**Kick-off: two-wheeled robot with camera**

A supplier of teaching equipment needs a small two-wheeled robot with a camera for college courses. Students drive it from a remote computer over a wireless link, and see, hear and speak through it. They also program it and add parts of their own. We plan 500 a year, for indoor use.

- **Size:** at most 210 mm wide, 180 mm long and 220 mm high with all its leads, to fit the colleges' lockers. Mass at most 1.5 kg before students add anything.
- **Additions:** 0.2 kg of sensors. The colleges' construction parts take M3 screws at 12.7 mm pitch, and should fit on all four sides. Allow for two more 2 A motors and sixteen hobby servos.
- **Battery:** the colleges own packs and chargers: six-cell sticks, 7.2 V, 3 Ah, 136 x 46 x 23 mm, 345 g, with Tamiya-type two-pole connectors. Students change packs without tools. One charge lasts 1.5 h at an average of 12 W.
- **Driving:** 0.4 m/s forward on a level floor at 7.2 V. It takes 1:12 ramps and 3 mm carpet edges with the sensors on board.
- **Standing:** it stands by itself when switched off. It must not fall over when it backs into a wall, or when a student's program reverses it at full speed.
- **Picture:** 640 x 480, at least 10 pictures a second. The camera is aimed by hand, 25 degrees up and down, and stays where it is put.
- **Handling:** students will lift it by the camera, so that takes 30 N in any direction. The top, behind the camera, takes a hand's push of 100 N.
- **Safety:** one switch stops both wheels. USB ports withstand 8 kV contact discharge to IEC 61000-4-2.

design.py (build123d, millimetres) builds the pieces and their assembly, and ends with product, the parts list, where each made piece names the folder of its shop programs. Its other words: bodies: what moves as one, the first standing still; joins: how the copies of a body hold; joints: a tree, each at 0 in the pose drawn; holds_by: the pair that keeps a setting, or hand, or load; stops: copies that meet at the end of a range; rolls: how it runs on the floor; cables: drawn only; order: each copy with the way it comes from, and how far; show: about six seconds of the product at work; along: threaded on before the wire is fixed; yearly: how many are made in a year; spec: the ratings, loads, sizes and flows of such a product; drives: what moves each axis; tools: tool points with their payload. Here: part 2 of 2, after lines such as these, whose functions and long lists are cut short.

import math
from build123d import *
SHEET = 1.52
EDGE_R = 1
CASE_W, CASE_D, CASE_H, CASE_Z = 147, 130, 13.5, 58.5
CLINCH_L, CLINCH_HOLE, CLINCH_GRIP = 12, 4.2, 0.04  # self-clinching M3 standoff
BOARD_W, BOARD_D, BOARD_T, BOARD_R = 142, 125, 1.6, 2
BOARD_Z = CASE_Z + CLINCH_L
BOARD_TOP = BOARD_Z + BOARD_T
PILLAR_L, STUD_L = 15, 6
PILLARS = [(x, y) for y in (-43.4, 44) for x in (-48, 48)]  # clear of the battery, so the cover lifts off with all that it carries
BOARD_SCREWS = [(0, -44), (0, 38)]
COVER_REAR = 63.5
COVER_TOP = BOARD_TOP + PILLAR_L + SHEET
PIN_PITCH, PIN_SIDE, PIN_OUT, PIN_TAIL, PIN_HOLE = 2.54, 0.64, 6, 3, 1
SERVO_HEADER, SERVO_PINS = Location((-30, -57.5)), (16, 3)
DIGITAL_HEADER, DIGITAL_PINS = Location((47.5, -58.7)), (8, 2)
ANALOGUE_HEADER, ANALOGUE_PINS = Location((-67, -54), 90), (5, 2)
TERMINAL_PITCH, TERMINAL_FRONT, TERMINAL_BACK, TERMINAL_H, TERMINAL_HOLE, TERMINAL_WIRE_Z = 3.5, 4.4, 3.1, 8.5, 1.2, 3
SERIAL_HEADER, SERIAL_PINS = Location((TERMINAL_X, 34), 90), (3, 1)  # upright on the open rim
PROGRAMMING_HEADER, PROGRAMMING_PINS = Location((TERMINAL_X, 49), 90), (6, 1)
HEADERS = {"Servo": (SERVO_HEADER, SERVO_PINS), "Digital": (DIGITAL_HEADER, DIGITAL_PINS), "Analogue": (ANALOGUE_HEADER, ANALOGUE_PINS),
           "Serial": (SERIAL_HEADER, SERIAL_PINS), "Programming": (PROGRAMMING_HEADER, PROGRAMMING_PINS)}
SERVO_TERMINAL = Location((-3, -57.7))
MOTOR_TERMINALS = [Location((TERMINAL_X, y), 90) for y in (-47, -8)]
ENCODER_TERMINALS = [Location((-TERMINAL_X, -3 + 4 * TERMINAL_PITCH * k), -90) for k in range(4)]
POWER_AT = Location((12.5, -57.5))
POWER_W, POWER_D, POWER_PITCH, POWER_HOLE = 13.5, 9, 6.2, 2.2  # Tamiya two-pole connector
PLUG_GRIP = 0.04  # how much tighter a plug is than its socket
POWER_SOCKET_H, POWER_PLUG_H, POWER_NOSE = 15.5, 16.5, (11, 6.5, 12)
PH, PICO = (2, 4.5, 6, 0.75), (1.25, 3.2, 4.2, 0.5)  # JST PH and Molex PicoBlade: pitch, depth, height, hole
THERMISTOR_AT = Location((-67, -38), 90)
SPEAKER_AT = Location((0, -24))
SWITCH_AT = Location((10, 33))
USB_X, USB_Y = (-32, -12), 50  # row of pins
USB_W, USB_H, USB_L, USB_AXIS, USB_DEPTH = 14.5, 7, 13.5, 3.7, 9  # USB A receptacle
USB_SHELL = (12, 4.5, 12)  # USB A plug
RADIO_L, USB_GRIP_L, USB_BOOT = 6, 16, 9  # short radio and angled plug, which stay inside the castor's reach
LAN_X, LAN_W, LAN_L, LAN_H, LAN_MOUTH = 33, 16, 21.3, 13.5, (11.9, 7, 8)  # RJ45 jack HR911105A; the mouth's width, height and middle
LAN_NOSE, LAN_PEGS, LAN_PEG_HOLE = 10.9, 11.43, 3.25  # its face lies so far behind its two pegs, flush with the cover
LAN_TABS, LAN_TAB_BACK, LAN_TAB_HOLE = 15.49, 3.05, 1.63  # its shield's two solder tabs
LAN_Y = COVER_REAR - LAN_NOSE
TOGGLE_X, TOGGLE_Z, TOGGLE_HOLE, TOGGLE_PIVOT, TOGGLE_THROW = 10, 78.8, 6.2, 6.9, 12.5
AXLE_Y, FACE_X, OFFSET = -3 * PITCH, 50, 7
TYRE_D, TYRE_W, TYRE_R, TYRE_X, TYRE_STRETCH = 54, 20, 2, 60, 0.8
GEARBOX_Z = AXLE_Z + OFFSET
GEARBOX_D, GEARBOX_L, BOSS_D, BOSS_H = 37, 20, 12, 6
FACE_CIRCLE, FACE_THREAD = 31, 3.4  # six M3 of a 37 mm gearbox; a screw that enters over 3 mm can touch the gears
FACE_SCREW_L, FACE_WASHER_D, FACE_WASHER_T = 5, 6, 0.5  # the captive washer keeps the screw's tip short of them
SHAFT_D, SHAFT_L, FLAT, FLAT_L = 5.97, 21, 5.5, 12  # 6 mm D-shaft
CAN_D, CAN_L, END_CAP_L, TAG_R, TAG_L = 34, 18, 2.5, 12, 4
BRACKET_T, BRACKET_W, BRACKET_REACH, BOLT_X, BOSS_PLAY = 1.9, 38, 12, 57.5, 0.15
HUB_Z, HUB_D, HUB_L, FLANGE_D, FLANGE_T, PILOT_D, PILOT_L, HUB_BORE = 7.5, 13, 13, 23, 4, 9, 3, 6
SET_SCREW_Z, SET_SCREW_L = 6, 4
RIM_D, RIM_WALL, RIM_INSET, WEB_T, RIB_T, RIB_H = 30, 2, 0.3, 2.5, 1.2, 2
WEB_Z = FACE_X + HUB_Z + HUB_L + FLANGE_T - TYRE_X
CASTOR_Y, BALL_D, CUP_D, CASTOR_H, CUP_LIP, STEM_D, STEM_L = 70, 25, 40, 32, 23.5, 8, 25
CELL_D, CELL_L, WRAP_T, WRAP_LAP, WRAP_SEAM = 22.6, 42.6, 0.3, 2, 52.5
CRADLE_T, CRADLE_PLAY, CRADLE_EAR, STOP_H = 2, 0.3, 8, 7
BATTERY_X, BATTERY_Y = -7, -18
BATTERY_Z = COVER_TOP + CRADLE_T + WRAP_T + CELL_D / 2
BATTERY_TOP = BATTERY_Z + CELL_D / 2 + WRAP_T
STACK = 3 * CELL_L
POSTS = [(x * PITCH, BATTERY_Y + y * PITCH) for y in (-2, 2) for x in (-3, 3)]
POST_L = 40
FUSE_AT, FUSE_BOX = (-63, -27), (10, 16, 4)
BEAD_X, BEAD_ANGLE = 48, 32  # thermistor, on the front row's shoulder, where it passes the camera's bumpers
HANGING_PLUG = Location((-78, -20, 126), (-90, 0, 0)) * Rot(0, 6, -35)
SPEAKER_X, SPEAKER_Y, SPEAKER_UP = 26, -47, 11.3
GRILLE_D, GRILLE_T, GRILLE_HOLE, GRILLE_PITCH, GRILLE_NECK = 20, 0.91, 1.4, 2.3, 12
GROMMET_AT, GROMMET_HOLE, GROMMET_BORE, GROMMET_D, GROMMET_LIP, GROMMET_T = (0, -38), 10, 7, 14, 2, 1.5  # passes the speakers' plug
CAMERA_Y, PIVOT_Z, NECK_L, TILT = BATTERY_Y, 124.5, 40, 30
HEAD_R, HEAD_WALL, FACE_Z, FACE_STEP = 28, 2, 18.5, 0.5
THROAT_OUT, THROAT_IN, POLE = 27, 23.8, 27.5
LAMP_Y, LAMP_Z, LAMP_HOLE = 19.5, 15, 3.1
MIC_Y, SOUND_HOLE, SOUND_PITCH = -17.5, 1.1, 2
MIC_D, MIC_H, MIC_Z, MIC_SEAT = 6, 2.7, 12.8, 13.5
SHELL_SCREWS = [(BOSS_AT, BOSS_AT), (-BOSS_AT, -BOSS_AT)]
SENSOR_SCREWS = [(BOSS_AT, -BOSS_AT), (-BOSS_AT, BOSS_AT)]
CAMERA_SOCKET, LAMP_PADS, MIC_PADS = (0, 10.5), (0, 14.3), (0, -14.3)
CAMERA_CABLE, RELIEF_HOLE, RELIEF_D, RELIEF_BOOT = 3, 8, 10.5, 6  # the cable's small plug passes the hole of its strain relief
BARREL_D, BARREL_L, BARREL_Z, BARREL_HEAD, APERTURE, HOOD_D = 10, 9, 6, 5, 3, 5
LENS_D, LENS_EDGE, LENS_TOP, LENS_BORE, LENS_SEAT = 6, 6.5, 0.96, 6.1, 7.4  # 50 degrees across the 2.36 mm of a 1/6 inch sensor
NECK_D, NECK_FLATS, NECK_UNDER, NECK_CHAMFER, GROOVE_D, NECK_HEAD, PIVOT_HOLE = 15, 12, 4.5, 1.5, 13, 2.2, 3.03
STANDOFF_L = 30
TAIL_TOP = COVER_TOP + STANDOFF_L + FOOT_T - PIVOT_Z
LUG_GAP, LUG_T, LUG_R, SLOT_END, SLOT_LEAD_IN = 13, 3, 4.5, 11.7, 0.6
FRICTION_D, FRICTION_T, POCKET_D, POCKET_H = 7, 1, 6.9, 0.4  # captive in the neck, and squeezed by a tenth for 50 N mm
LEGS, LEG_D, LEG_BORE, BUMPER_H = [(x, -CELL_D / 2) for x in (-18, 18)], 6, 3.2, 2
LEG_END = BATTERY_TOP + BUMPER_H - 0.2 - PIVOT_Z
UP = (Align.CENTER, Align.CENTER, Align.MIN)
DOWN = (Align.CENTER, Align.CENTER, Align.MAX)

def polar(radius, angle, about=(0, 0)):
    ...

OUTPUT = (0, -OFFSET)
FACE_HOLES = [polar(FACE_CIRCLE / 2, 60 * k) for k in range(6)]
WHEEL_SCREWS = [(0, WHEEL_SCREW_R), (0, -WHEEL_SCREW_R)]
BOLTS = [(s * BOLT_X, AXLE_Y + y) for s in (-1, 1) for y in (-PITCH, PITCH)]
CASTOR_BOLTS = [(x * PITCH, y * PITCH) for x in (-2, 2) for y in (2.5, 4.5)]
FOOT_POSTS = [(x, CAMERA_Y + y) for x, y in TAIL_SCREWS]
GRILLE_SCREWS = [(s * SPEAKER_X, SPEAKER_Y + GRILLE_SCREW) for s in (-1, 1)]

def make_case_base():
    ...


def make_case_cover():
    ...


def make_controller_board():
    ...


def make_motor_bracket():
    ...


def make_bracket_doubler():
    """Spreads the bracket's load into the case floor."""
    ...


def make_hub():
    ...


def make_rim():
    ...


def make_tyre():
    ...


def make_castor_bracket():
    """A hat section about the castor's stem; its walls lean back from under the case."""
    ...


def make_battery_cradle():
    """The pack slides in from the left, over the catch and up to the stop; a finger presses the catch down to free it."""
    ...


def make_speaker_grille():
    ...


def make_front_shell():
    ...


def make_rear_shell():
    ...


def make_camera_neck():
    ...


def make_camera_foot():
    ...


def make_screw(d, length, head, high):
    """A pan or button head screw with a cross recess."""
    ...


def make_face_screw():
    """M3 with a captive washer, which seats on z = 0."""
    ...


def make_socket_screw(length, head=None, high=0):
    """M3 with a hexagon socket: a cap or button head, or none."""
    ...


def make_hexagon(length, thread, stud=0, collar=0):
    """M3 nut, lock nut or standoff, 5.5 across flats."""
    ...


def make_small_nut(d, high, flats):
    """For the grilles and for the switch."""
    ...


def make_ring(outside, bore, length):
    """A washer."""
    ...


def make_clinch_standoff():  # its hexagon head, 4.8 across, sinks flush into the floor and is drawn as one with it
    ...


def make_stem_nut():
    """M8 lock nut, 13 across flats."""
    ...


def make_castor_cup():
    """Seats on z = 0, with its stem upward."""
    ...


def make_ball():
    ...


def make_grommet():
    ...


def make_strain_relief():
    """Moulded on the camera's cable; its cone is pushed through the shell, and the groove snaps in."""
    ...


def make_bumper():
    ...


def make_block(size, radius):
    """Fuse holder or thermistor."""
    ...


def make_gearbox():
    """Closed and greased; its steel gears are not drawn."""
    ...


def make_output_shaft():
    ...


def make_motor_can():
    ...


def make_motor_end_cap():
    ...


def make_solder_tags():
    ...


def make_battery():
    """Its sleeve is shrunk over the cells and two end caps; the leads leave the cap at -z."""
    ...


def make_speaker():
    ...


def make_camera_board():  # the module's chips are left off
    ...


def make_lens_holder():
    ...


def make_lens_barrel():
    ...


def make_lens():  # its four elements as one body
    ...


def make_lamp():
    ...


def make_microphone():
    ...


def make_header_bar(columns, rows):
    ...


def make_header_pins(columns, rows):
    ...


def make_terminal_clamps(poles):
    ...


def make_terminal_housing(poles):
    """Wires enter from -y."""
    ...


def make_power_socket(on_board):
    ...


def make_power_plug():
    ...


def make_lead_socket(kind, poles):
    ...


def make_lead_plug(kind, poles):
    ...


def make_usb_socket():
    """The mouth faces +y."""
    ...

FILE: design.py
def make_usb_device(length, lead):
    """A USB A plug with its grip along +z: the radio, or the camera's plug, whose cable leaves toward -y."""
    with BuildPart() as device:
        Box(16, 8, length, align=UP)
        fillet(device.edges().filter_by(Axis.Z), 2.4)
        fillet(device.edges().group_by(Axis.Z)[-1], 1)
        Box(USB_SHELL[0] + PLUG_GRIP, USB_SHELL[1] + PLUG_GRIP, USB_SHELL[2], align=DOWN)
        if lead:
            with Locations(Location((0, -4, length - 5), (90, 0, 0))):
                Cone(3, 2, lead, align=UP)
    return device.part


def make_network_jack():
    """The mouth faces +y, with the latch's way below it."""
    wide, high, middle = LAN_MOUTH
    with BuildPart() as jack:
        with Locations((0, LAN_NOSE, 0)):
            Box(LAN_W, LAN_L, LAN_H, align=(Align.CENTER, Align.MAX, Align.MIN))
        with BuildSketch(Plane.XZ.offset(-LAN_NOSE)):
            with Locations((0, middle)):
                Rectangle(wide, high)
                Rectangle(6.2, high - 2, align=(Align.CENTER, Align.MAX))
                Rectangle(4.1, high - 0.5, align=(Align.CENTER, Align.MAX))
        extrude(amount=LAN_NOSE + 3, mode=Mode.SUBTRACT)
        with GridLocations(LAN_PEGS, 0, 2, 1):
            Cylinder(LAN_PEG_HOLE / 2 - 0.05, PIN_TAIL, align=DOWN)
        with Locations((0, -LAN_TAB_BACK)), GridLocations(LAN_TABS, 0, 2, 1):
            Box(0.3, 1.3, PIN_TAIL, align=DOWN)
    return jack.part


def make_switch_body():
    with BuildPart() as body:
        Box(13.2, 7.9, 9.7, align=DOWN)
        with Locations((0, 0, -9.7), (-4.7, 0, -9.7)):
            Box(0.8, 2, 4.2, align=DOWN)
        Cylinder(3, 9, align=UP)
        with Locations((0, 0, TOGGLE_PIVOT - 2.4)):
            Cylinder(2.2, 9, align=UP, mode=Mode.SUBTRACT)
    return body.part


def make_switch_lever():
    with BuildPart() as lever:
        Sphere(2.16)
        Cone(1, 1.5, 11, align=UP)
        with Locations((0, 0, 11)):
            Sphere(1.5)
    return lever.part


# ---------------------------------------------------------------- where things sit

FLIP = Rot(180, 0, 0)
SIDES = {"left": -1, "right": 1}
DRIVES = [Location(Plane((s * FACE_X, AXLE_Y, GEARBOX_Z), x_dir=(0, s, 0), z_dir=(s, 0, 0))) for s in SIDES.values()]
AXLES = [drive * Pos(OUTPUT) for drive in DRIVES]
MOTORS = [drive * Pos(0, 0, -GEARBOX_L) for drive in DRIVES]
WHEELS = [axle * Pos(0, 0, TYRE_X - FACE_X) for axle in AXLES]
ON_BOARD = Pos(0, 0, BOARD_TOP)
CASTOR = Pos(0, CASTOR_Y, CASTOR_H)
PACK = Location(Plane((BATTERY_X, BATTERY_Y, BATTERY_Z), x_dir=(0, 1, 0), z_dir=(1, 0, 0)))
SHOULDER = Pos(0, BATTERY_Y - CELL_D / 2, BATTERY_Z) * Rot(BEAD_ANGLE, 0, 0) * Pos(0, 0, CELL_D / 2 + WRAP_T)
PIVOT = Pos(0, CAMERA_Y, PIVOT_Z)
HEAD = Location((0, CAMERA_Y, PIVOT_Z + NECK_L), (90, 0, 0))
SPEAKERS = [Pos(s * SPEAKER_X, SPEAKER_Y, COVER_TOP) for s in SIDES.values()]
TOGGLE = Location((TOGGLE_X, COVER_REAR - SHEET, TOGGLE_Z), (-90, 0, 0))
USB_PLUGS = [Location((x, USB_Y + USB_L - USB_DEPTH + USB_SHELL[2], BOARD_TOP + USB_AXIS), (-90, 0, 0)) for x in USB_X]
CAMERA_LEAD = HEAD * Pos(CAMERA_SOCKET) * FLIP


def both(places, *spots):
    """Each of these spots, on the left drive and then on the right."""
    return [place * spot for place in places for spot in spots]


def at(spots, z):
    return [Pos(x, y, z) for x, y in spots]


if __name__ == "__main__":
    m3x6, m3x8, m3x10 = (make_screw(3, length, 5.6, 2.4) for length in (6, 8, 10))
    face_screw, post, m2x5 = make_face_screw(), make_screw(3, POST_L, 5.6, 2.4), make_screw(2, 5, 4, 1.6)
    button, set_screw, pivot_screw = make_socket_screw(6, 5.7, 1.65), make_socket_screw(SET_SCREW_L), make_socket_screw(25, 5.5, 3)
    sensor_screw, shell_screw = make_screw(2.2, 6.5, 4.2, 1.8), make_screw(2.2, 9.5, 4.2, 1.8)
    nut, lock_nut, small_nut = make_hexagon(2.4, 2.4), make_hexagon(2.4, 4, collar=1.6), make_small_nut(2, 1.6, 4)
    standoff, pillar, clinch = make_hexagon(STANDOFF_L, 8), make_hexagon(PILLAR_L, 6, stud=STUD_L), make_clinch_standoff()
    bracket, doubler = make_motor_bracket(), make_bracket_doubler()
    gearbox, shaft, can, end_cap, tags = make_gearbox(), make_output_shaft(), make_motor_can(), make_motor_end_cap(), make_solder_tags()
    hub, rim, tyre = make_hub(), make_rim(), make_tyre()
    grille, speaker, bumper = make_speaker_grille(), make_speaker(), make_bumper()
    housing, clamps, usb_socket, power_plug = make_terminal_housing(4), make_terminal_clamps(4), make_usb_socket(), make_power_plug()
    lead_socket, lead_plug, friction_washer = make_lead_socket(PH, 2), make_lead_plug(PH, 2), make_ring(FRICTION_D, 3.2, FRICTION_T)
    floor = CASE_Z + SHEET
    assembly = Compound(children=[
        Pos(0, 0, CASE_Z) * make_case_base(),  # Case base-1
        *[place * clinch for place in at(PILLARS + BOARD_SCREWS, CASE_Z)],  # Clinch standoff
        Pos(0, 0, BOARD_Z) * make_controller_board(),  # Controller board-1
        *[place * m3x6 for place in at(BOARD_SCREWS, BOARD_TOP)],  # Board screw
        *[place * pillar for place in at(PILLARS, BOARD_TOP)],  # Cover pillar
        Pos(0, 0, COVER_TOP) * make_case_cover(),  # Case cover-1
        *[place * button for place in at(PILLARS, COVER_TOP)],  # Cover screw
        ON_BOARD * SERVO_HEADER * make_header_bar(*SERVO_PINS),  # Servo header bar-1
        ON_BOARD * SERVO_HEADER * make_header_pins(*SERVO_PINS),  # Servo header pins-1
        ON_BOARD * DIGITAL_HEADER * make_header_bar(*DIGITAL_PINS),  # Digital header bar-1
        ON_BOARD * DIGITAL_HEADER * make_header_pins(*DIGITAL_PINS),  # Digital header pins-1
        ON_BOARD * ANALOGUE_HEADER * make_header_bar(*ANALOGUE_PINS),  # Analogue header bar-1
        ON_BOARD * ANALOGUE_HEADER * make_header_pins(*ANALOGUE_PINS),  # Analogue header pins-1
        ON_BOARD * SERIAL_HEADER * make_header_bar(*SERIAL_PINS),  # Serial header bar-1
        ON_BOARD * SERIAL_HEADER * make_header_pins(*SERIAL_PINS),  # Serial header pins-1
        ON_BOARD * PROGRAMMING_HEADER * make_header_bar(*PROGRAMMING_PINS),  # Programming header bar-1
        ON_BOARD * PROGRAMMING_HEADER * make_header_pins(*PROGRAMMING_PINS),  # Programming header pins-1
        ON_BOARD * SERVO_TERMINAL * make_terminal_housing(2),  # Servo terminal housing-1
        ON_BOARD * SERVO_TERMINAL * make_terminal_clamps(2),  # Servo terminal clamps-1
        *[ON_BOARD * place * housing for place in MOTOR_TERMINALS + ENCODER_TERMINALS],  # Terminal housing
        *[ON_BOARD * place * clamps for place in MOTOR_TERMINALS + ENCODER_TERMINALS],  # Terminal clamps
        ON_BOARD * POWER_AT * make_power_socket(True),  # Power socket-1
        ON_BOARD * POWER_AT * Pos(0, 0, POWER_SOCKET_H) * power_plug,  # Power plug-1
        *[ON_BOARD * place * lead_socket for place in (THERMISTOR_AT, SPEAKER_AT)],  # Lead socket
        *[ON_BOARD * place * lead_plug for place in (THERMISTOR_AT, SPEAKER_AT)],  # Lead plug
        ON_BOARD * SWITCH_AT * lead_socket,  # Switch socket-1
        ON_BOARD * SWITCH_AT * lead_plug,  # Switch plug-1
        *[Pos(x, USB_Y, BOARD_TOP) * usb_socket for x in USB_X],  # USB socket
        Pos(LAN_X, LAN_Y, BOARD_TOP) * make_network_jack(),  # Network jack-1
        USB_PLUGS[0] * make_usb_device(RADIO_L, 0),  # Wireless adapter-1
        USB_PLUGS[1] * make_usb_device(USB_GRIP_L, USB_BOOT),  # USB plug-1
        TOGGLE * make_switch_body(),  # Power switch-1
        TOGGLE * Pos(0, 0, SHEET) * make_small_nut(6, 2, 8),  # Switch nut-1
        TOGGLE * Pos(0, 0, TOGGLE_PIVOT) * Rot(0, -TOGGLE_THROW, 0) * make_switch_lever(),  # Switch lever-1
        *[Location((0, AXLE_Y, CASE_Z - SHEET), turn) * doubler for turn in (180, 0)],  # Bracket doubler
        *[place * bracket for place in DRIVES],  # Motor bracket
        *[place * m3x10 for place in at(BOLTS, floor)],  # Bracket screw
        *[place * FLIP * Rot(0, 0, 30) * lock_nut for place in at(BOLTS, CASE_Z - SHEET - BRACKET_T)],  # Bracket nut
        *[place * face_screw for place in both(DRIVES, *at(FACE_HOLES[::2], BRACKET_T))],  # Face screw
        *[place * gearbox for place in DRIVES],  # Gearbox
        *[place * can for place in MOTORS],  # Motor can
        *[place * end_cap for place in MOTORS],  # Motor end cap
        *[place * tags for place in MOTORS],  # Solder tags
        *[place * shaft for place in AXLES],  # Output shaft
        *[place * hub for place in both(AXLES, Pos(0, 0, HUB_Z))],  # Hub
        *[place * set_screw for place in both(AXLES, Location((FLAT - SHAFT_D / 2 + SET_SCREW_L, 0, HUB_Z + SET_SCREW_Z), (0, 90, 0)))],  # Set screw
        *[place * rim for place in WHEELS],  # Rim
        *[place * tyre for place in WHEELS],  # Tyre
        *[place * m3x6 for place in both(WHEELS, *at(WHEEL_SCREWS, WEB_Z + WEB_T))],  # Wheel screw
        CASTOR * make_castor_bracket(),  # Castor bracket-1
        CASTOR * make_castor_cup(),  # Castor cup-1
        CASTOR * make_ball(),  # Castor ball-1
        CASTOR * Pos(0, 0, BRACKET_T) * make_stem_nut(),  # Stem nut-1
        *[place * m3x10 for place in at(CASTOR_BOLTS, floor)],  # Castor screw
        *[place * FLIP * Rot(0, 0, 30) * lock_nut for place in at(CASTOR_BOLTS, CASE_Z - BRACKET_T)],  # Castor nut
        *[place * standoff for place in at(FOOT_POSTS, COVER_TOP)],  # Standoff
        *[place * m3x8 for place in [p * FLIP for p in at(FOOT_POSTS, COVER_TOP - SHEET)] + at(FOOT_POSTS, PIVOT_Z + TAIL_TOP)],  # Standoff screw
        *[place * FLIP * post for place in at(POSTS, COVER_TOP - SHEET)],  # Battery post
        *[place * nut for place in at(POSTS[:2], COVER_TOP) + at(POSTS[2:], COVER_TOP + CRADLE_T)],  # Post nut
        Pos(0, BATTERY_Y, COVER_TOP) * make_battery_cradle(),  # Battery cradle-1
        PACK * make_battery(),  # Battery-1
        Pos(*FUSE_AT, BATTERY_TOP) * make_block(FUSE_BOX, EDGE_R),  # Fuse-1
        SHOULDER * Pos(BEAD_X, 0, 0) * make_block((5, 3, 1.6), EDGE_R),  # Thermistor-1
        HANGING_PLUG * FLIP * Pos(0, 0, -POWER_SOCKET_H) * make_power_socket(False),  # Battery socket-1
        HANGING_PLUG * FLIP * power_plug,  # Power plug-2
        *[place * grille for place in SPEAKERS],  # Speaker grille
        *[place * Location((0, GRILLE_T, SPEAKER_UP), (90, 0, 0)) * speaker for place in SPEAKERS],  # Speaker
        *[place * m2x5 for place in at(GRILLE_SCREWS, COVER_TOP + GRILLE_T)],  # Grille screw
        *[place * FLIP * small_nut for place in at(GRILLE_SCREWS, COVER_TOP - SHEET)],  # Grille nut
        Pos(*GROMMET_AT, COVER_TOP) * make_grommet(),  # Grommet-1
        PIVOT * make_camera_foot(),  # Camera foot-1
        *[PIVOT * place * bumper for place in at(LEGS, LEG_END)],  # Bumper
        PIVOT * Rot(0, -90, 0) * Pos(0, 0, LUG_GAP / 2 + LUG_T) * pivot_screw,  # Pivot screw-1
        PIVOT * Rot(0, 90, 0) * Pos(0, 0, LUG_GAP / 2 + LUG_T) * Rot(0, 0, 30) * lock_nut,  # Pivot nut-1
        *[PIVOT * Rot(0, turn, 0) * Pos(0, 0, (NECK_FLATS + LUG_GAP) / 4 - (POCKET_H + FRICTION_T) / 2) * friction_washer for turn in (-90, 90)],  # Friction washer
        PIVOT * make_camera_neck(),  # Camera neck-1
        HEAD * make_front_shell(),  # Front shell-1
        HEAD * make_rear_shell(),  # Rear shell-1
        *[HEAD * place * FLIP * shell_screw for place in at(SHELL_SCREWS, -HEAD_WALL)],  # Shell screw
        HEAD * make_camera_board(),  # Camera board-1
        *[HEAD * place * FLIP * sensor_screw for place in at(SENSOR_SCREWS, 0)],  # Sensor screw
        HEAD * Pos(0, 0, BOARD_T) * make_lens_holder(),  # Lens holder-1
        HEAD * Pos(0, 0, BARREL_Z) * make_lens_barrel(),  # Lens barrel-1
        HEAD * Pos(0, 0, BARREL_Z + LENS_SEAT - LENS_EDGE - LENS_TOP + 0.22) * make_lens(),  # Lens-1
        HEAD * Pos(0, LAMP_Y, LAMP_Z - 1) * make_lamp(),  # Camera lamp-1
        HEAD * Pos(0, MIC_Y, MIC_Z) * make_microphone(),  # Microphone-1
        HEAD * FLIP * Pos(0, 0, POLE) * make_strain_relief(),  # Strain relief-1
        CAMERA_LEAD * make_lead_socket(PICO, 4),  # Camera socket-1
        CAMERA_LEAD * make_lead_plug(PICO, 4),  # Camera plug-1
    ])


# ---------------------------------------------------------------- the product

ABOVE, BELOW, FRONT, REAR, LEFT, RIGHT = [0, 0, 1], [0, 0, -1], [0, -1, 0], [0, 1, 0], [-1, 0, 0], [1, 0, 0]
GEAR_MOTOR = "gear motor 37 mm, 7.2 V, 175 rpm, 0.16 N m, 2 A, 50:1 steel spur gears, greased"
BALL_CASTOR = "ball castor with stem 25, M8 x 25, nylon ball, 25 kg"
CAMERA_MODULE = "USB camera module 32 x 32, UVC, 640 x 480 MJPEG at full speed, with lens and pads for lamp and microphone, 5 V 0.15 A"
TOGGLE_SWITCH = "toggle switch M6, on-off, SPST, 6 A 30 V DC"


def made(name, material, finish, **more):
    return {name: {"folder": name.lower().replace(" ", "_"), "material": material, "finish": finish, **more}}


def bought(name, sold_as, material, finish, grams, **more):
    return {name: {"bought": sold_as, "material": material, "finish": finish, "grams": grams, **more}}


def thread(d, pitch, start, end, at=(0, 0), male=False):
    return {"male": male, "d": d, "pitch": pitch, "from": [*at, start], "to": [*at, end]}


def copies(name, count, of=1):
    """The copies in the given lot of that count: the left drive has lot 1, the right one lot 2."""
    return [f"{name}-{count * (of - 1) + k}" for k in range(1, count + 1)]


def put(names, way=None, travel=30):
    step = {"put": [names] if isinstance(names, str) else names}
    return {**step, "from": way, "travel": travel} if way else step


def group(name, steps, way=None, travel=30):
    return [{"group": name, "steps": steps}, put("@" + name, way, travel)]


def spot(place, x=0, y=0, z=0):
    return tuple((place * Pos(x, y, z)).position)


def lead(d, finish, leaving, points, arriving, on_head=0):
    """A cable through its points; the first few may lie on the camera head."""
    ways = [Vector(b) - Vector(a) for a, b in zip(points, points[1:])]
    ways = [Vector(leaving), *[a.normalized() * b.length + b.normalized() * a.length for a, b in zip(ways, ways[1:])], Vector(arriving)]
    return {"d": d, "finish": finish, "through": [["head" if k < on_head else "frame", [round(v, 2) for v in point], [round(v, 3) for v in way.normalized()]]
                                                  for k, (point, way) in enumerate(zip(points, ways))]}


def drive_steps(side, n, s):
    """One gearmotor with its bracket, built aside and bolted under the case."""
    out, unit = [s, 0, 0], [f"{name}-{n}" for name in ("Gearbox", "Motor can", "Motor end cap", "Solder tags", "Output shaft")]
    gearmotor = [put(unit), put(f"Motor bracket-{n}", out, 30), put(copies("Face screw", 3, n), out, 25)]
    return [put(f"Bracket doubler-{n}", BELOW), *group(f"{side} gearmotor", gearmotor, BELOW), put(copies("Bracket screw", 2, n), ABOVE),
            {"put": copies("Bracket nut", 2, n), "path": [[0, 0, -7.5], [s * 30, 0, 0]]}]


def wheel_steps(side, n, s):
    out = [s, 0, 0]
    return [put(f"Hub-{n}", out, 20), put(f"Set screw-{n}", [0, s, 0], 15), *group(f"{side} wheel", [put(f"Rim-{n}"), put(f"Tyre-{n}", [-s, 0, 0], 25)], out),
            put(copies("Wheel screw", 2, n), out, 15)]


SIDE_LOTS = [(side, n, s) for n, (side, s) in enumerate(SIDES.items(), 1)]
ON_CONTROLLER = [*[[f"{kind} header bar-1", f"{kind} header pins-1"] for kind in HEADERS],
                 ["Servo terminal housing-1", "Servo terminal clamps-1"], *[[f"Terminal housing-{k}", f"Terminal clamps-{k}"] for k in range(1, 7)],
                 ["Power socket-1"], ["Lead socket-1"], ["Lead socket-2"], ["Switch socket-1"], ["USB socket-1"], ["USB socket-2"], ["Network jack-1"]]
LOCKED = [("Face screw", 3, "Gearbox"), ("Set screw", 1, "Hub"), ("Wheel screw", 2, "Hub"), ("Grille screw", 1, "Grille nut")]
MODULE = ["Camera board-1", "Lens holder-1", "Lens barrel-1", "Lens-1", "Camera socket-1"]
ON_HEAD = ["Camera neck-1", *copies("Friction washer", 2), "Front shell-1", "Rear shell-1", *copies("Shell screw", 2), *MODULE, *copies("Sensor screw", 2),
           "Camera lamp-1", "Microphone-1", "Camera plug-1", "Strain relief-1"]

MOTOR_POLES = [spot(ON_BOARD * MOTOR_TERMINALS[0], (k - 1.5) * TERMINAL_PITCH, 0, TERMINAL_WIRE_Z) for k in range(4)]
MOTOR_TAGS = [spot(place, -s * 1.5, y, -CAN_L - END_CAP_L - TAG_L / 2) for place, s in zip(MOTORS, SIDES.values()) for y in (TAG_R, -TAG_R)]
POWER_POLES = [spot(ON_BOARD * POWER_AT, s * POWER_PITCH / 2, 0, POWER_SOCKET_H + POWER_PLUG_H - 6) for s in (1, -1)]
HANGING_POLES = [spot(HANGING_PLUG * FLIP, s * POWER_PITCH / 2, 0, POWER_PLUG_H - 6) for s in (1, -1)]
BATTERY_POLES = [spot(HANGING_PLUG * FLIP, s * POWER_PITCH / 2, 0, 2.5 - POWER_SOCKET_H) for s in (1, -1)]
HANGING_WAY = Vector(BATTERY_POLES[0]) - Vector(HANGING_POLES[0])
BATTERY_TABS = [spot(PACK, s * CELL_D / 2, 0, -STACK / 2) for s in (-1, 1)]
THERMISTOR_POLES, SPEAKER_POLES, SWITCH_POLES = ([spot(ON_BOARD * place, s * PH[0] / 2, 0, PH[2] - 1) for s in (-1, 1)] for place in (THERMISTOR_AT, SPEAKER_AT, SWITCH_AT))
SPEAKER_TAGS = [(s * SPEAKER_X + u, SPEAKER_Y + GRILLE_T + 2.2, COVER_TOP + SPEAKER_UP + v) for s in SIDES.values() for u, v in ((-s * 4, -4), (-s * 5.5, -1))]
COIL_AT, COIL_R, COIL_PITCH = (-40, 13, 110.5), 20, 3.2
COIL = [(x, COIL_AT[1] + COIL_PITCH * k / 8, z) for k in range(1, 22) for x, z in [polar(COIL_R, 45 + 45 * k, COIL_AT[::2])]]

product = {
    "name": "Two-wheeled camera robot",
    "yearly": 500,
    "pieces": {
        **made("Case base", "aluminium 5052-H32", "#d9dad4 anodised aluminium"),
        **made("Case cover", "aluminium 5052-H32", "#d9dad4 anodised aluminium"),
        **made("Controller board", "FR4", "green"),
        **made("Motor bracket", "aluminium 5052-H32", "#16171a anodised aluminium"),
        **made("Bracket doubler", "aluminium 5052-H32", "#16171a anodised aluminium"),
        **made("Hub", "aluminium 6061-T6", "aluminium"),
        **made("Rim", "PA6", "black plastic"),
        **made("Tyre", "foam", "#232527 rubber"),
        **made("Castor bracket", "aluminium 5052-H32", "#16171a anodised aluminium"),
        **made("Battery cradle", "PA12", "black plastic"),
        **made("Speaker grille", "stainless steel 304", "stainless steel"),
        **made("Camera foot", "ABS", "#2a2a2c plastic"),
        **made("Camera neck", "acetal (POM)", "black plastic"),
        **made("Front shell", "ABS", "black plastic"),
        **made("Rear shell", "ABS", "black plastic"),
        **{name: {"bought": size} for name, size in {
            "Board screw": "ISO7045 M3x6", "Cover screw": "ISO7380 M3x6", "Bracket screw": "ISO7045 M3x10", "Bracket nut": "ISO10511 M3",
            "Set screw": "ISO4026 M3x4", "Standoff screw": "ISO7045 M3x8", "Castor screw": "ISO7045 M3x10", "Castor nut": "ISO10511 M3", "Stem nut": "ISO7040 M8",
            "Post nut": "ISO4032 M3", "Grille screw": "ISO7045 M2x5", "Grille nut": "ISO4032 M2", "Bumper": "FOOT 6x2", "Pivot screw": "ISO4762 M3x25", "Pivot nut": "ISO10511 M3",
            "Shell screw": "TAPPING 2.2x9.5", "Sensor screw": "TAPPING 2.2x6.5", "Camera lamp": "LED 3"}.items()},
        "Wheel screw": {"bought": "ISO7045 M3x6", "finish": "blackened steel"},
        **bought("Face screw", "pan head screw M3 x 5, cross recess, with a captive washer 6 x 0.5", "steel", "zinc steel", 0.75,
                 threads=[thread(3, 0.5, 0, FACE_WASHER_T - FACE_SCREW_L, male=True)]),
        **bought("Clinch standoff", "self-clinching standoff SO-M3-12 for a 4.2 mm hole, flush hexagon head, 700 N push-out", "zinc steel", "zinc steel", 0.78, threads=[thread(3, 0.5, CLINCH_L, 2)]),
        **bought("Battery post", "DIN 7985 pan head screw M3 x 40", "steel", "zinc steel", 2.1, threads=[thread(3, 0.5, 0, -POST_L, male=True)]),
        **bought("Cover pillar", "hexagonal M3 spacer, 15 long, with a 6 mm stud", "brass", "brass", 3.34,
                 threads=[thread(3, 0.5, 0, -STUD_L, male=True), thread(3, 0.5, PILLAR_L, PILLAR_L - 6)]),
        **bought("Standoff", "hexagonal M3 spacer, 30 long, tapped at both ends", "brass", "nickel", 5.93,
                 threads=[thread(3, 0.5, 0, 8), thread(3, 0.5, STANDOFF_L, STANDOFF_L - 8)]),
        **bought("Gearbox", GEAR_MOTOR, "steel", "zinc steel", 88, threads=[thread(3, 0.5, 0, -FACE_THREAD, hole) for hole in FACE_HOLES]),
        **bought("Motor can", GEAR_MOTOR, "steel", "zinc steel", 66),
        **bought("Motor end cap", GEAR_MOTOR, "PA6", "black plastic", 3),
        **bought("Solder tags", GEAR_MOTOR, "brass", "brass", 0.1),
        **bought("Output shaft", GEAR_MOTOR, "steel", "steel", 6),
        **bought("Castor cup", BALL_CASTOR, "zinc steel", "zinc steel", 145.2, threads=[thread(STEM_D, 1.25, 0, STEM_L, male=True)]),
        **bought("Castor ball", BALL_CASTOR, "PA6", "white nylon", 9.3),
        **bought("Battery", "NiMH battery pack, six sub-C cells in a stick, 7.2 V, 3000 mAh, sleeved, with 15 A leads", "steel", "black plastic", 345),
        **bought("Fuse", "low-profile blade fuse, 10 A, 32 V, in its holder", "PA6", "white plastic", 2),
        **bought("Thermistor", "NTC thermistor 10k", "epoxy", "yellow plastic", 0.1),
        **bought("Power socket", "Tamiya two-pole board socket, 15 A", "PA6", "#cfd3d0 plastic", 2),
        **bought("Battery socket", "Tamiya two-pole cable socket, 15 A", "PA6", "#e4e4de plastic", 2),
        **bought("Power plug", "Tamiya two-pole plug, 15 A", "PA6", "#cfd3d0 plastic", 2.5),
        **{name: piece for kind, (place, (columns, rows)) in HEADERS.items()
           for part, material, finish in (("bar", "PBT", "black plastic"), ("pins", "brass", "#e6d7a8 gold"))
           for name, piece in bought(f"{kind} header {part}", f"gold-plated header, {rows} rows of {columns} pins at 2.54 mm", material, finish, round(0.03 * columns * rows, 1)).items()},
        **bought("Servo terminal housing", "terminal block, 2 poles, pcb 3.5 mm, 10 A", "PA6", "#5fa8d8 plastic", 0.5),
        **bought("Servo terminal clamps", "terminal block, 2 poles, pcb 3.5 mm, 10 A", "brass", "nickel", 0.8),
        **bought("Terminal housing", "terminal block, 4 poles, pcb 3.5 mm, 10 A", "PA6", "#2f86c4 plastic", 1),
        **bought("Terminal clamps", "terminal block, 4 poles, pcb 3.5 mm, 10 A", "brass", "nickel", 1.6),
        **bought("Lead socket", "JST PH board socket, 2 poles, 2 A", "PA6", "white plastic", 0.1),
        **bought("Lead plug", "JST PH plug, 2 poles, 2 A", "PA6", "white plastic", 0.1),
        **bought("Switch socket", "JST PH board socket, 2 poles, 2 A", "PA6", "white plastic", 0.1),
        **bought("Switch plug", "JST PH plug, 2 poles, 2 A", "PA6", "white plastic", 0.1),
        **bought("Camera board", CAMERA_MODULE, "FR4", "green", 3.5),
        **bought("Lens holder", CAMERA_MODULE, "ABS", "black plastic", 0.7),
        **bought("Lens barrel", CAMERA_MODULE, "aluminium", "#55504e anodised aluminium", 0.9),
        **bought("Lens", CAMERA_MODULE, "glass", "clear", 0.45),
        **bought("Camera socket", CAMERA_MODULE, "PA6", "white plastic", 0.1),
        **bought("Camera plug", "Molex PicoBlade plug, 4 poles, 1 A", "PA6", "white plastic", 0.1),
        **bought("Strain relief", "strain relief for an 8 mm hole, moulded on the 3 mm USB cable", "TPE", "#9a9c9e plastic", 0.4, flexible=True),

        **bought("Network jack", "RJ45 board jack with magnetics, HR911105A", "steel", "nickel", 5),
        **bought("USB socket", "USB A board socket", "steel", "nickel", 2),
        **bought("USB plug", "angled USB A plug, moulded on its cable", "PVC", "#9a9c9e plastic", 5),
        **bought("Wireless adapter", "nano USB wireless network adapter, 5 V 0.3 A", "ABS", "black plastic", 2),
        **bought("Power switch", TOGGLE_SWITCH, "PA6", "nickel", 3.5, threads=[thread(6, 0.75, 0, 9, male=True)]),
        **bought("Switch lever", TOGGLE_SWITCH, "brass", "chrome", 0.8),
        **bought("Switch nut", "panel nut M6 x 0.75", "brass", "nickel", 0.4, threads=[thread(6, 0.75, 0, 2)]),
        **bought("Speaker", "small loudspeaker 18 x 3.5, 8 ohm, 0.5 W", "steel", "black plastic", 1.8),
        **bought("Grommet", "rubber grommet for a 10 mm hole, 10 x 7, 1.5 mm panel", "rubber", "black rubber", 0.68, flexible=True),
        **bought("Friction washer", "nitrile washer 3.2 x 7 x 1", "rubber NBR", "black rubber", 0.04),
        **bought("Microphone", "electret capsule, 6 mm, with two pins", "aluminium", "aluminium", 0.2),
    },
    "bodies": {
        "frame": ["Case base-1"],
        **{f"{side} wheel": [*[f"{name}-{n}" for name in ("Output shaft", "Hub", "Set screw", "Rim", "Tyre")], *copies("Wheel screw", 2, n)] for side, n, s in SIDE_LOTS},
        "castor": ["Castor ball-1"],
        "head": ON_HEAD,
        "lever": ["Switch lever-1"],
    },
    "joins": [
        *[[name, "Case base-1", "press"] for name in copies("Clinch standoff", 6)],  # clinched from below with 5 kN
        *[[names[-1], "Controller board-1", "solder"] for names in ON_CONTROLLER],
        *[[*names, "press"] for names in ON_CONTROLLER[:len(HEADERS)]],
        *[[f"{plug}-{n}", f"{socket}-{m}", "press"] for plug, n, socket, m in (  # plugs hold by their contact springs and latches, and pull out by hand
            ("Power plug", 1, "Power socket", 1), ("Power plug", 2, "Battery socket", 1), ("Lead plug", 1, "Lead socket", 1), ("Lead plug", 2, "Lead socket", 2),
            ("Switch plug", 1, "Switch socket", 1), ("Camera plug", 1, "Camera socket", 1), ("Wireless adapter", 1, "USB socket", 1), ("USB plug", 1, "USB socket", 2))],
        *[join for side, n, s in SIDE_LOTS for join in (
            [f"Tyre-{n}", f"Rim-{n}", "glue"], [f"Speaker-{n}", f"Speaker grille-{n}", "glue"], [f"Bumper-{n}", "Camera foot-1", "glue"], [f"Friction washer-{n}", "Camera neck-1", "press"])],
        *[[name, f"{host}-{n}", "glue"] for side, n, s in SIDE_LOTS for screw, count, host in LOCKED for name in copies(screw, count, n)],  # thread-locker that a hand tool undoes
        ["Battery-1", "Battery cradle-1", "snap"], ["Fuse-1", "Battery-1", "glue"], ["Thermistor-1", "Battery-1", "glue"],
        ["Strain relief-1", "Rear shell-1", "snap"], ["Camera lamp-1", "Front shell-1", "glue"], ["Microphone-1", "Front shell-1", "glue"],
        ["Lens holder-1", "Camera board-1", "glue"], ["Lens barrel-1", "Lens holder-1", "glue"], ["Lens-1", "Lens barrel-1", "glue"], ["Camera socket-1", "Camera board-1", "solder"],  # as the module is sold
    ],
    "joints": [
        *[{"name": f"{side} wheel", "type": "hinge", "on": "frame", "moves": f"{side} wheel", "at": spot(AXLES[n - 1]), "axis": RIGHT} for side, n, s in SIDE_LOTS],
        {"name": "castor", "type": "hinge", "on": "frame", "moves": "castor", "at": spot(CASTOR, z=BALL_D / 2 - CASTOR_H), "axis": RIGHT},  # the ball turns every way
        {"name": "camera tilt", "type": "hinge", "on": "frame", "moves": "head", "at": spot(PIVOT), "axis": RIGHT, "range": [-TILT, TILT], "holds_by": ["Friction washer-1", "Camera foot-1"]},
        {"name": "switch", "type": "hinge", "on": "frame", "moves": "lever", "at": spot(TOGGLE, z=TOGGLE_PIVOT), "axis": BELOW, "range": [0, 2 * TOGGLE_THROW], "holds_by": ["Power switch-1", "Switch lever-1"]},
    ],
    "stops": [{"joint": "camera tilt", "at": angle, "between": ["Camera neck-1", "Camera foot-1"]} for angle in (-TILT, TILT)],
    # The controller holds each wheel's speed by its motor's back-EMF. It ramps at 2 m/s2, coasts to a stop, and backs at 0.25 m/s at most.
    # Backward, the bridges give only 0.5 A, or 0.09 N m, which neither braking nor a wall can turn into a fall.
    "drives": [{"joint": f"{side} wheel", "by": [f"Gearbox-{n}", f"Output shaft-{n}"], "rated": 0.16, "peak": 0.4, "speed": 1050} for side, n, s in SIDE_LOTS],
    "tools": [{"on": "Case cover-1", "at": [0, 50, COVER_TOP], "payload_kg": 0.2}],
    "rolls": {"along": FRONT, "wheels": [["left wheel", "Tyre-1"], ["right wheel", "Tyre-2"], ["castor", "Castor ball-1"]]},
    # Rails. Battery, 7.2 V and 10 A: pack, 10 A fuse, hanging connector, red and black lead, power socket (all for 15 A), two 35 A transistors.
    #   The toggle is the stop: it carries only their gate current, and cuts drives and logic. Load: 6.4 A at most, 10.4 A with two more motors stalled; the fuse holds 11 A and opens at 13.5 A.
    #   5 V, 3 A: step-down converter, for USB (1.1 A fuse) and audio; servo, encoder and 5 V terminals hang on a switch that limits them to 2 A.
    #   3.3 V, 0.8 A: regulator for processor, logic and memory; the analogue header has a 0.1 A fuse.
    # Each motor: its own bridge with dead time and a comparator that trips at 2 A, off while the processor starts, resets or is programmed; two blue leads from the
    #   front right terminal, which also bring its back-EMF to a converter. There are no brakes, encoders or fans.
    #   Plus on the upper tag turns a shaft clockwise, seen on its end. The right gearmotor faces the other way, so its leads are crossed:
    #   pole A, plus in the forward direction, goes to the left motor's upper tag and to the right motor's lower one.
    # Camera: USB port 2 and the grey cable; it compresses its pictures, 15 a second in 0.5 MB/s. Radio: USB port 1. Each port has a TVS array at its socket.
    # Thermistor: an analogue input, the yellow pair. Speakers: in series on the audio amplifier, through the cover's grommet.
    "cables": [
        lead(1.5, "#2c4fb0 plastic", RIGHT, [MOTOR_POLES[0], (76, -52.5, 74.5), (86, -55, 66), (86, -59, 57), (74, -63, 53), (61, -64, 53), (43, -64, 51), (24, -63, 47), (6, -60, 42), (-5, -52, 43), MOTOR_TAGS[0]], REAR),
        lead(1.5, "#2c4fb0 plastic", RIGHT, [MOTOR_POLES[1], (77, -49, 74.5), (88, -52, 65), (88, -58, 54), (77, -64, 48.5), (62, -66, 46), (46, -66, 39), (25, -64, 33), (7, -61, 30), (-5, -53, 26), MOTOR_TAGS[1]], REAR),
        lead(1.5, "#2c4fb0 plastic", RIGHT, [MOTOR_POLES[3], (76, -42, 74), (84, -46, 65), (84, -54, 57), (76, -59, 54.5), (64, -60, 54), (49, -60, 54), (29, -59, 55), (15, -56, 54), (8, -48, 49), MOTOR_TAGS[2]], REAR),
        lead(1.5, "#2c4fb0 plastic", RIGHT, [MOTOR_POLES[2], (78, -45.5, 75), (90, -48.5, 65), (90, -57, 51), (81, -65, 45), (68, -67, 43), (45, -68, 35), (24, -66, 29), (11, -60, 25), (7.5, -50, 22.5), MOTOR_TAGS[3]], REAR),
        lead(2.4, "#c8303a plastic", ABOVE, [POWER_POLES[0], (15.5, -57.5, 105), (10, -57, 114), (-3, -56, 119), (-20, -54, 123.5), (-42, -52, 128.5), (-62, -50, 131), (-73, -46, 130), (-77.5, -38, 129), HANGING_POLES[0]], HANGING_WAY),
        lead(2.4, "black plastic", ABOVE, [POWER_POLES[1], (9.3, -57.5, 105), (4, -59.5, 114), (-6, -59.5, 119.5), (-22, -57, 124), (-44, -55, 126), (-66, -53, 126), (-78, -48, 125.5), (-82.5, -38, 125), HANGING_POLES[1]], HANGING_WAY),
        lead(2.4, "#c8303a plastic", LEFT, [BATTERY_TABS[0], (-77, -29.3, 102), (-85, -25, 98), (-85, -15, 93), (-82, -4, 97), (-78, 1, 108), (-71, -1, 117), (-64, -9, 117), (FUSE_AT[0], FUSE_AT[1] + FUSE_BOX[1] / 2, BATTERY_TOP + FUSE_BOX[2] / 2)], FRONT),
        lead(2.4, "#c8303a plastic", ABOVE, [(*FUSE_AT, BATTERY_TOP + FUSE_BOX[2]), (-64, -24, 124), (-62, -14, 128), (-58, -2, 128), (-61, 8, 128), (-69, 8, 128), (-73, 0, 128), BATTERY_POLES[0]], -HANGING_WAY),
        lead(2.4, "black plastic", LEFT, [BATTERY_TABS[1], (-77, -6.7, 102), (-87, -9, 98), (-91, -17, 90), (-90, -27, 93), (-88, -30, 103), (-85, -22, 112), (-86, -10, 110), (-91, -6, 100), (-94, -12, 90), (-94, -23, 92), (-92, -24, 104),
                                          (-88, -14, 114), (-84, 0, 114), (-82, 11, 114), (-80, 17, 121), (-79, 12, 127), (-78.5, 2, 125), BATTERY_POLES[1]], -HANGING_WAY),
        *[lead(1.1, "#d8cc3a plastic", LEFT, [spot(SHOULDER, BEAD_X - 2.5, e, 0.8), *[spot(SHOULDER, x, e, 0.6) for x in (30, -10, -40)], (-52 + e, -32 + e, 114.4), (-55.5 + e, -22, 114.5),
                                            (-56 + e, -7, 114.6), (-57 + e, 3, 110), (-58 + e, 6, 101), (-59 + e, 3, 90), (-60 + e, -7, 84), (-62 + e, -26, 84.5), (-66.5 + e, -36 + e, 84), pole], BELOW)
          for e, pole in zip((-0.6, 0.6), THERMISTOR_POLES)],
        *[lead(0.9, finish, ABOVE, [pole, (s, -23, 80.5), (s, -17, 80.5), (s, -6, 78), (s, 6, 78), (s, 10, 81), (s, 6, 84), (s, -6, 84), (s, -18, 84), (0.8 * s, -29, 84), (0.6 * s, -35.5, 82.5), (0.6 * s, -38.5, 86), (0.6 * s, -39, 90.5), (4 * s, -40.5, 93.5), (13 * s, -41.5, 94), tag], [s, -1, 0.3])
          for finish, s, pole, tag in zip(("red plastic", "black plastic"), (-1, 1), SPEAKER_POLES, SPEAKER_TAGS[::2])],
        lead(0.9, "black plastic", [1, 0.4, -0.3], [SPEAKER_TAGS[1], (-12, -42.5, 96), (12, -42.5, 96), SPEAKER_TAGS[3]], [1, -0.4, 0.3]),
        *[lead(0.9, "red plastic", ABOVE, [pole, (pole[0] + 1, 31.5, z), (pole[0] + 6, 26, z + 1), (pole[0] + 15, 25, z), (pole[0] + 19, 31, z - 1), (pole[0] + 12, 37, z - 2), spot(TOGGLE, x + 1.5, 0, -20), spot(TOGGLE, x, 0, -13.9)], REAR)
          for pole, x, z in zip(SWITCH_POLES, (-4.7, 0), (83, 81.5))],
        *[lead(0.7, finish, REAR, [spot(HEAD, s * PIN_PITCH / 2, y, z), spot(HEAD, s * PIN_PITCH / 2, pads[1], BOARD_T)], REAR, 2)
          for y, z, pads in ((LAMP_Y, LAMP_Z - 5, LAMP_PADS), (MIC_Y, MIC_Z - 2, MIC_PADS)) for s, finish in ((-1, "red plastic"), (1, "black plastic"))],
        # Inside the head the camera's cores lie in a loop, so that they are plugged in with the shell open
        lead(2, "#9a9c9e plastic", REAR, [spot(CAMERA_LEAD, z=PICO[2] - 1), *[spot(HEAD, *point) for point in ((-3, 9.5, -11), (-10, 3, -12), (-6, -6, -9), (4, -8, -9), (8, -1, -11), (2, 1, -16.5), (0, 0, GROMMET_T + 2.5 - POLE))]], REAR, 8),
        lead(CAMERA_CABLE, "#9a9c9e plastic", REAR, [spot(HEAD, z=GROMMET_T + 2.5 - POLE), spot(HEAD, z=-POLE - RELIEF_BOOT), (5, 26, 159), (18, 28, 144), (20, 22, 132), (11, 20, 127), (-6, 18, 127), (-22, 14, 129), *COIL,
                                            (-36, 30, 92), (-28, 47, 94), (-20, 59, 101), (-13.5, 71, 101), spot(USB_PLUGS[1], 0, -4 - USB_BOOT, USB_GRIP_L - 5)], BELOW, 2),
        # The twist tie of the coil, which carries no current
        lead(1.2, "white plastic", [-0.5, 0, 1], [(-46, 17, 130), (-52, 15, 139), (-52, 15, 146), (-46, 15, 149), (-38, 15, 145), (-32, 16, 137), (-31, 17, 130)], BELOW),
    ],
    "order": [
        put("Case base-1"), put(copies("Clinch standoff", 6), BELOW, 20),  # clinched in a press
        *[step for lot in SIDE_LOTS for step in drive_steps(*lot)],
        *group("castor", [put(["Castor cup-1", "Castor ball-1"]), put("Castor bracket-1", ABOVE), put("Stem nut-1", ABOVE)], BELOW),
        put(copies("Castor screw", 4), ABOVE), put(copies("Castor nut", 4), BELOW, 60),
        *[step for lot in SIDE_LOTS for step in wheel_steps(*lot)],
        *group("controller", [put("Controller board-1"), *[put(names, ABOVE, 20) for names in ON_CONTROLLER]], ABOVE),
        put(copies("Board screw", 2), ABOVE), put(copies("Cover pillar", 4), ABOVE),
        {"group": "cover", "steps": [
            put("Case cover-1"), put(copies("Battery post", 4), BELOW, 60), put("Battery cradle-1", ABOVE, 45), put(copies("Post nut", 4), ABOVE, 45),
            put(copies("Standoff", 3), ABOVE), put(copies("Standoff screw", 3), BELOW),
            {"put": ["Power switch-1", "Switch lever-1"], "path": [[0, -9.5, 0], [3, -13, 0]]}, {"put": ["Switch nut-1"], "path": [[0, 8, 0], [-3, 13, 0]]}, put("Grommet-1", ABOVE),
            *[step for side, n, s in SIDE_LOTS for step in group(f"{side} speaker", [put(f"Speaker grille-{n}"), put(f"Speaker-{n}", REAR, 15)], ABOVE)],
            put(copies("Grille screw", 2), ABOVE), put(copies("Grille nut", 2), BELOW)]},
        put(["Lead plug-2", "Switch plug-1"], ABOVE), put("@cover", ABOVE), put(copies("Cover screw", 4), ABOVE),  # the speakers' plug has passed the grommet
        *group("camera", [
            put("Camera foot-1"), put(copies("Bumper", 2), BELOW),
            *group("camera head", [
                put("Front shell-1"), put(["Camera lamp-1", "Microphone-1"], REAR), put(MODULE, REAR), put(copies("Sensor screw", 2), REAR),
                *group("neck", [put("Camera neck-1"), put("Friction washer-1", LEFT, 10), put("Friction washer-2", RIGHT, 10)], REAR),
                {"group": "rear shell", "steps": [put("Rear shell-1"), put("Strain relief-1", REAR)]},  # the camera's plug goes through the hole first
                put("Camera plug-1", REAR), put("@rear shell", REAR), put(copies("Shell screw", 2), REAR)], ABOVE),
            put("Pivot screw-1", LEFT, 50), put("Pivot nut-1", RIGHT, 40)], ABOVE),
        put(copies("Standoff screw", 3, 2), ABOVE, 15), put(["Wireless adapter-1", "USB plug-1"], REAR),
        *group("battery", [put("Battery-1"), put(["Fuse-1", "Thermistor-1"], ABOVE)], LEFT, 150),  # it is changed in the same way, without tools
        put("Lead plug-1", ABOVE, 12), put("Power plug-1", ABOVE), put("Battery socket-1", LEFT), put("Power plug-2", list(-HANGING_WAY.normalized())),
    ],
    "show": [
        {"move": {"roll": 250}, "seconds": 1.6},
        {"move": {"camera tilt": -20}, "seconds": 0.8},
        {"light": True, "seconds": 0.6},
        {"move": {"camera tilt": 15}, "seconds": 1},
        {"move": {"roll": 0, "camera tilt": 0}, "seconds": 2},
    ],
    "spec": {
        "grams": 1300, "volts": 7.2, "watts": 12, "run_hours": 1.5,
        "loads": [
            {"joint": "camera tilt", "newtons": 30},
            *[{"on": "Front shell-1", "newtons": 30, "way": way, "at": spot(HEAD)} for way in (REAR, RIGHT, ABOVE)],
            {"on": "Case cover-1", "newtons": 100, "way": BELOW, "at": [0, 50, COVER_TOP]},
            {"on": "Speaker grille-1", "newtons": 15, "way": REAR, "at": spot(SPEAKERS[0], z=SPEAKER_UP)},
            {"joint": "left wheel", "newton_metres": 0.4},
        ],
    },
}
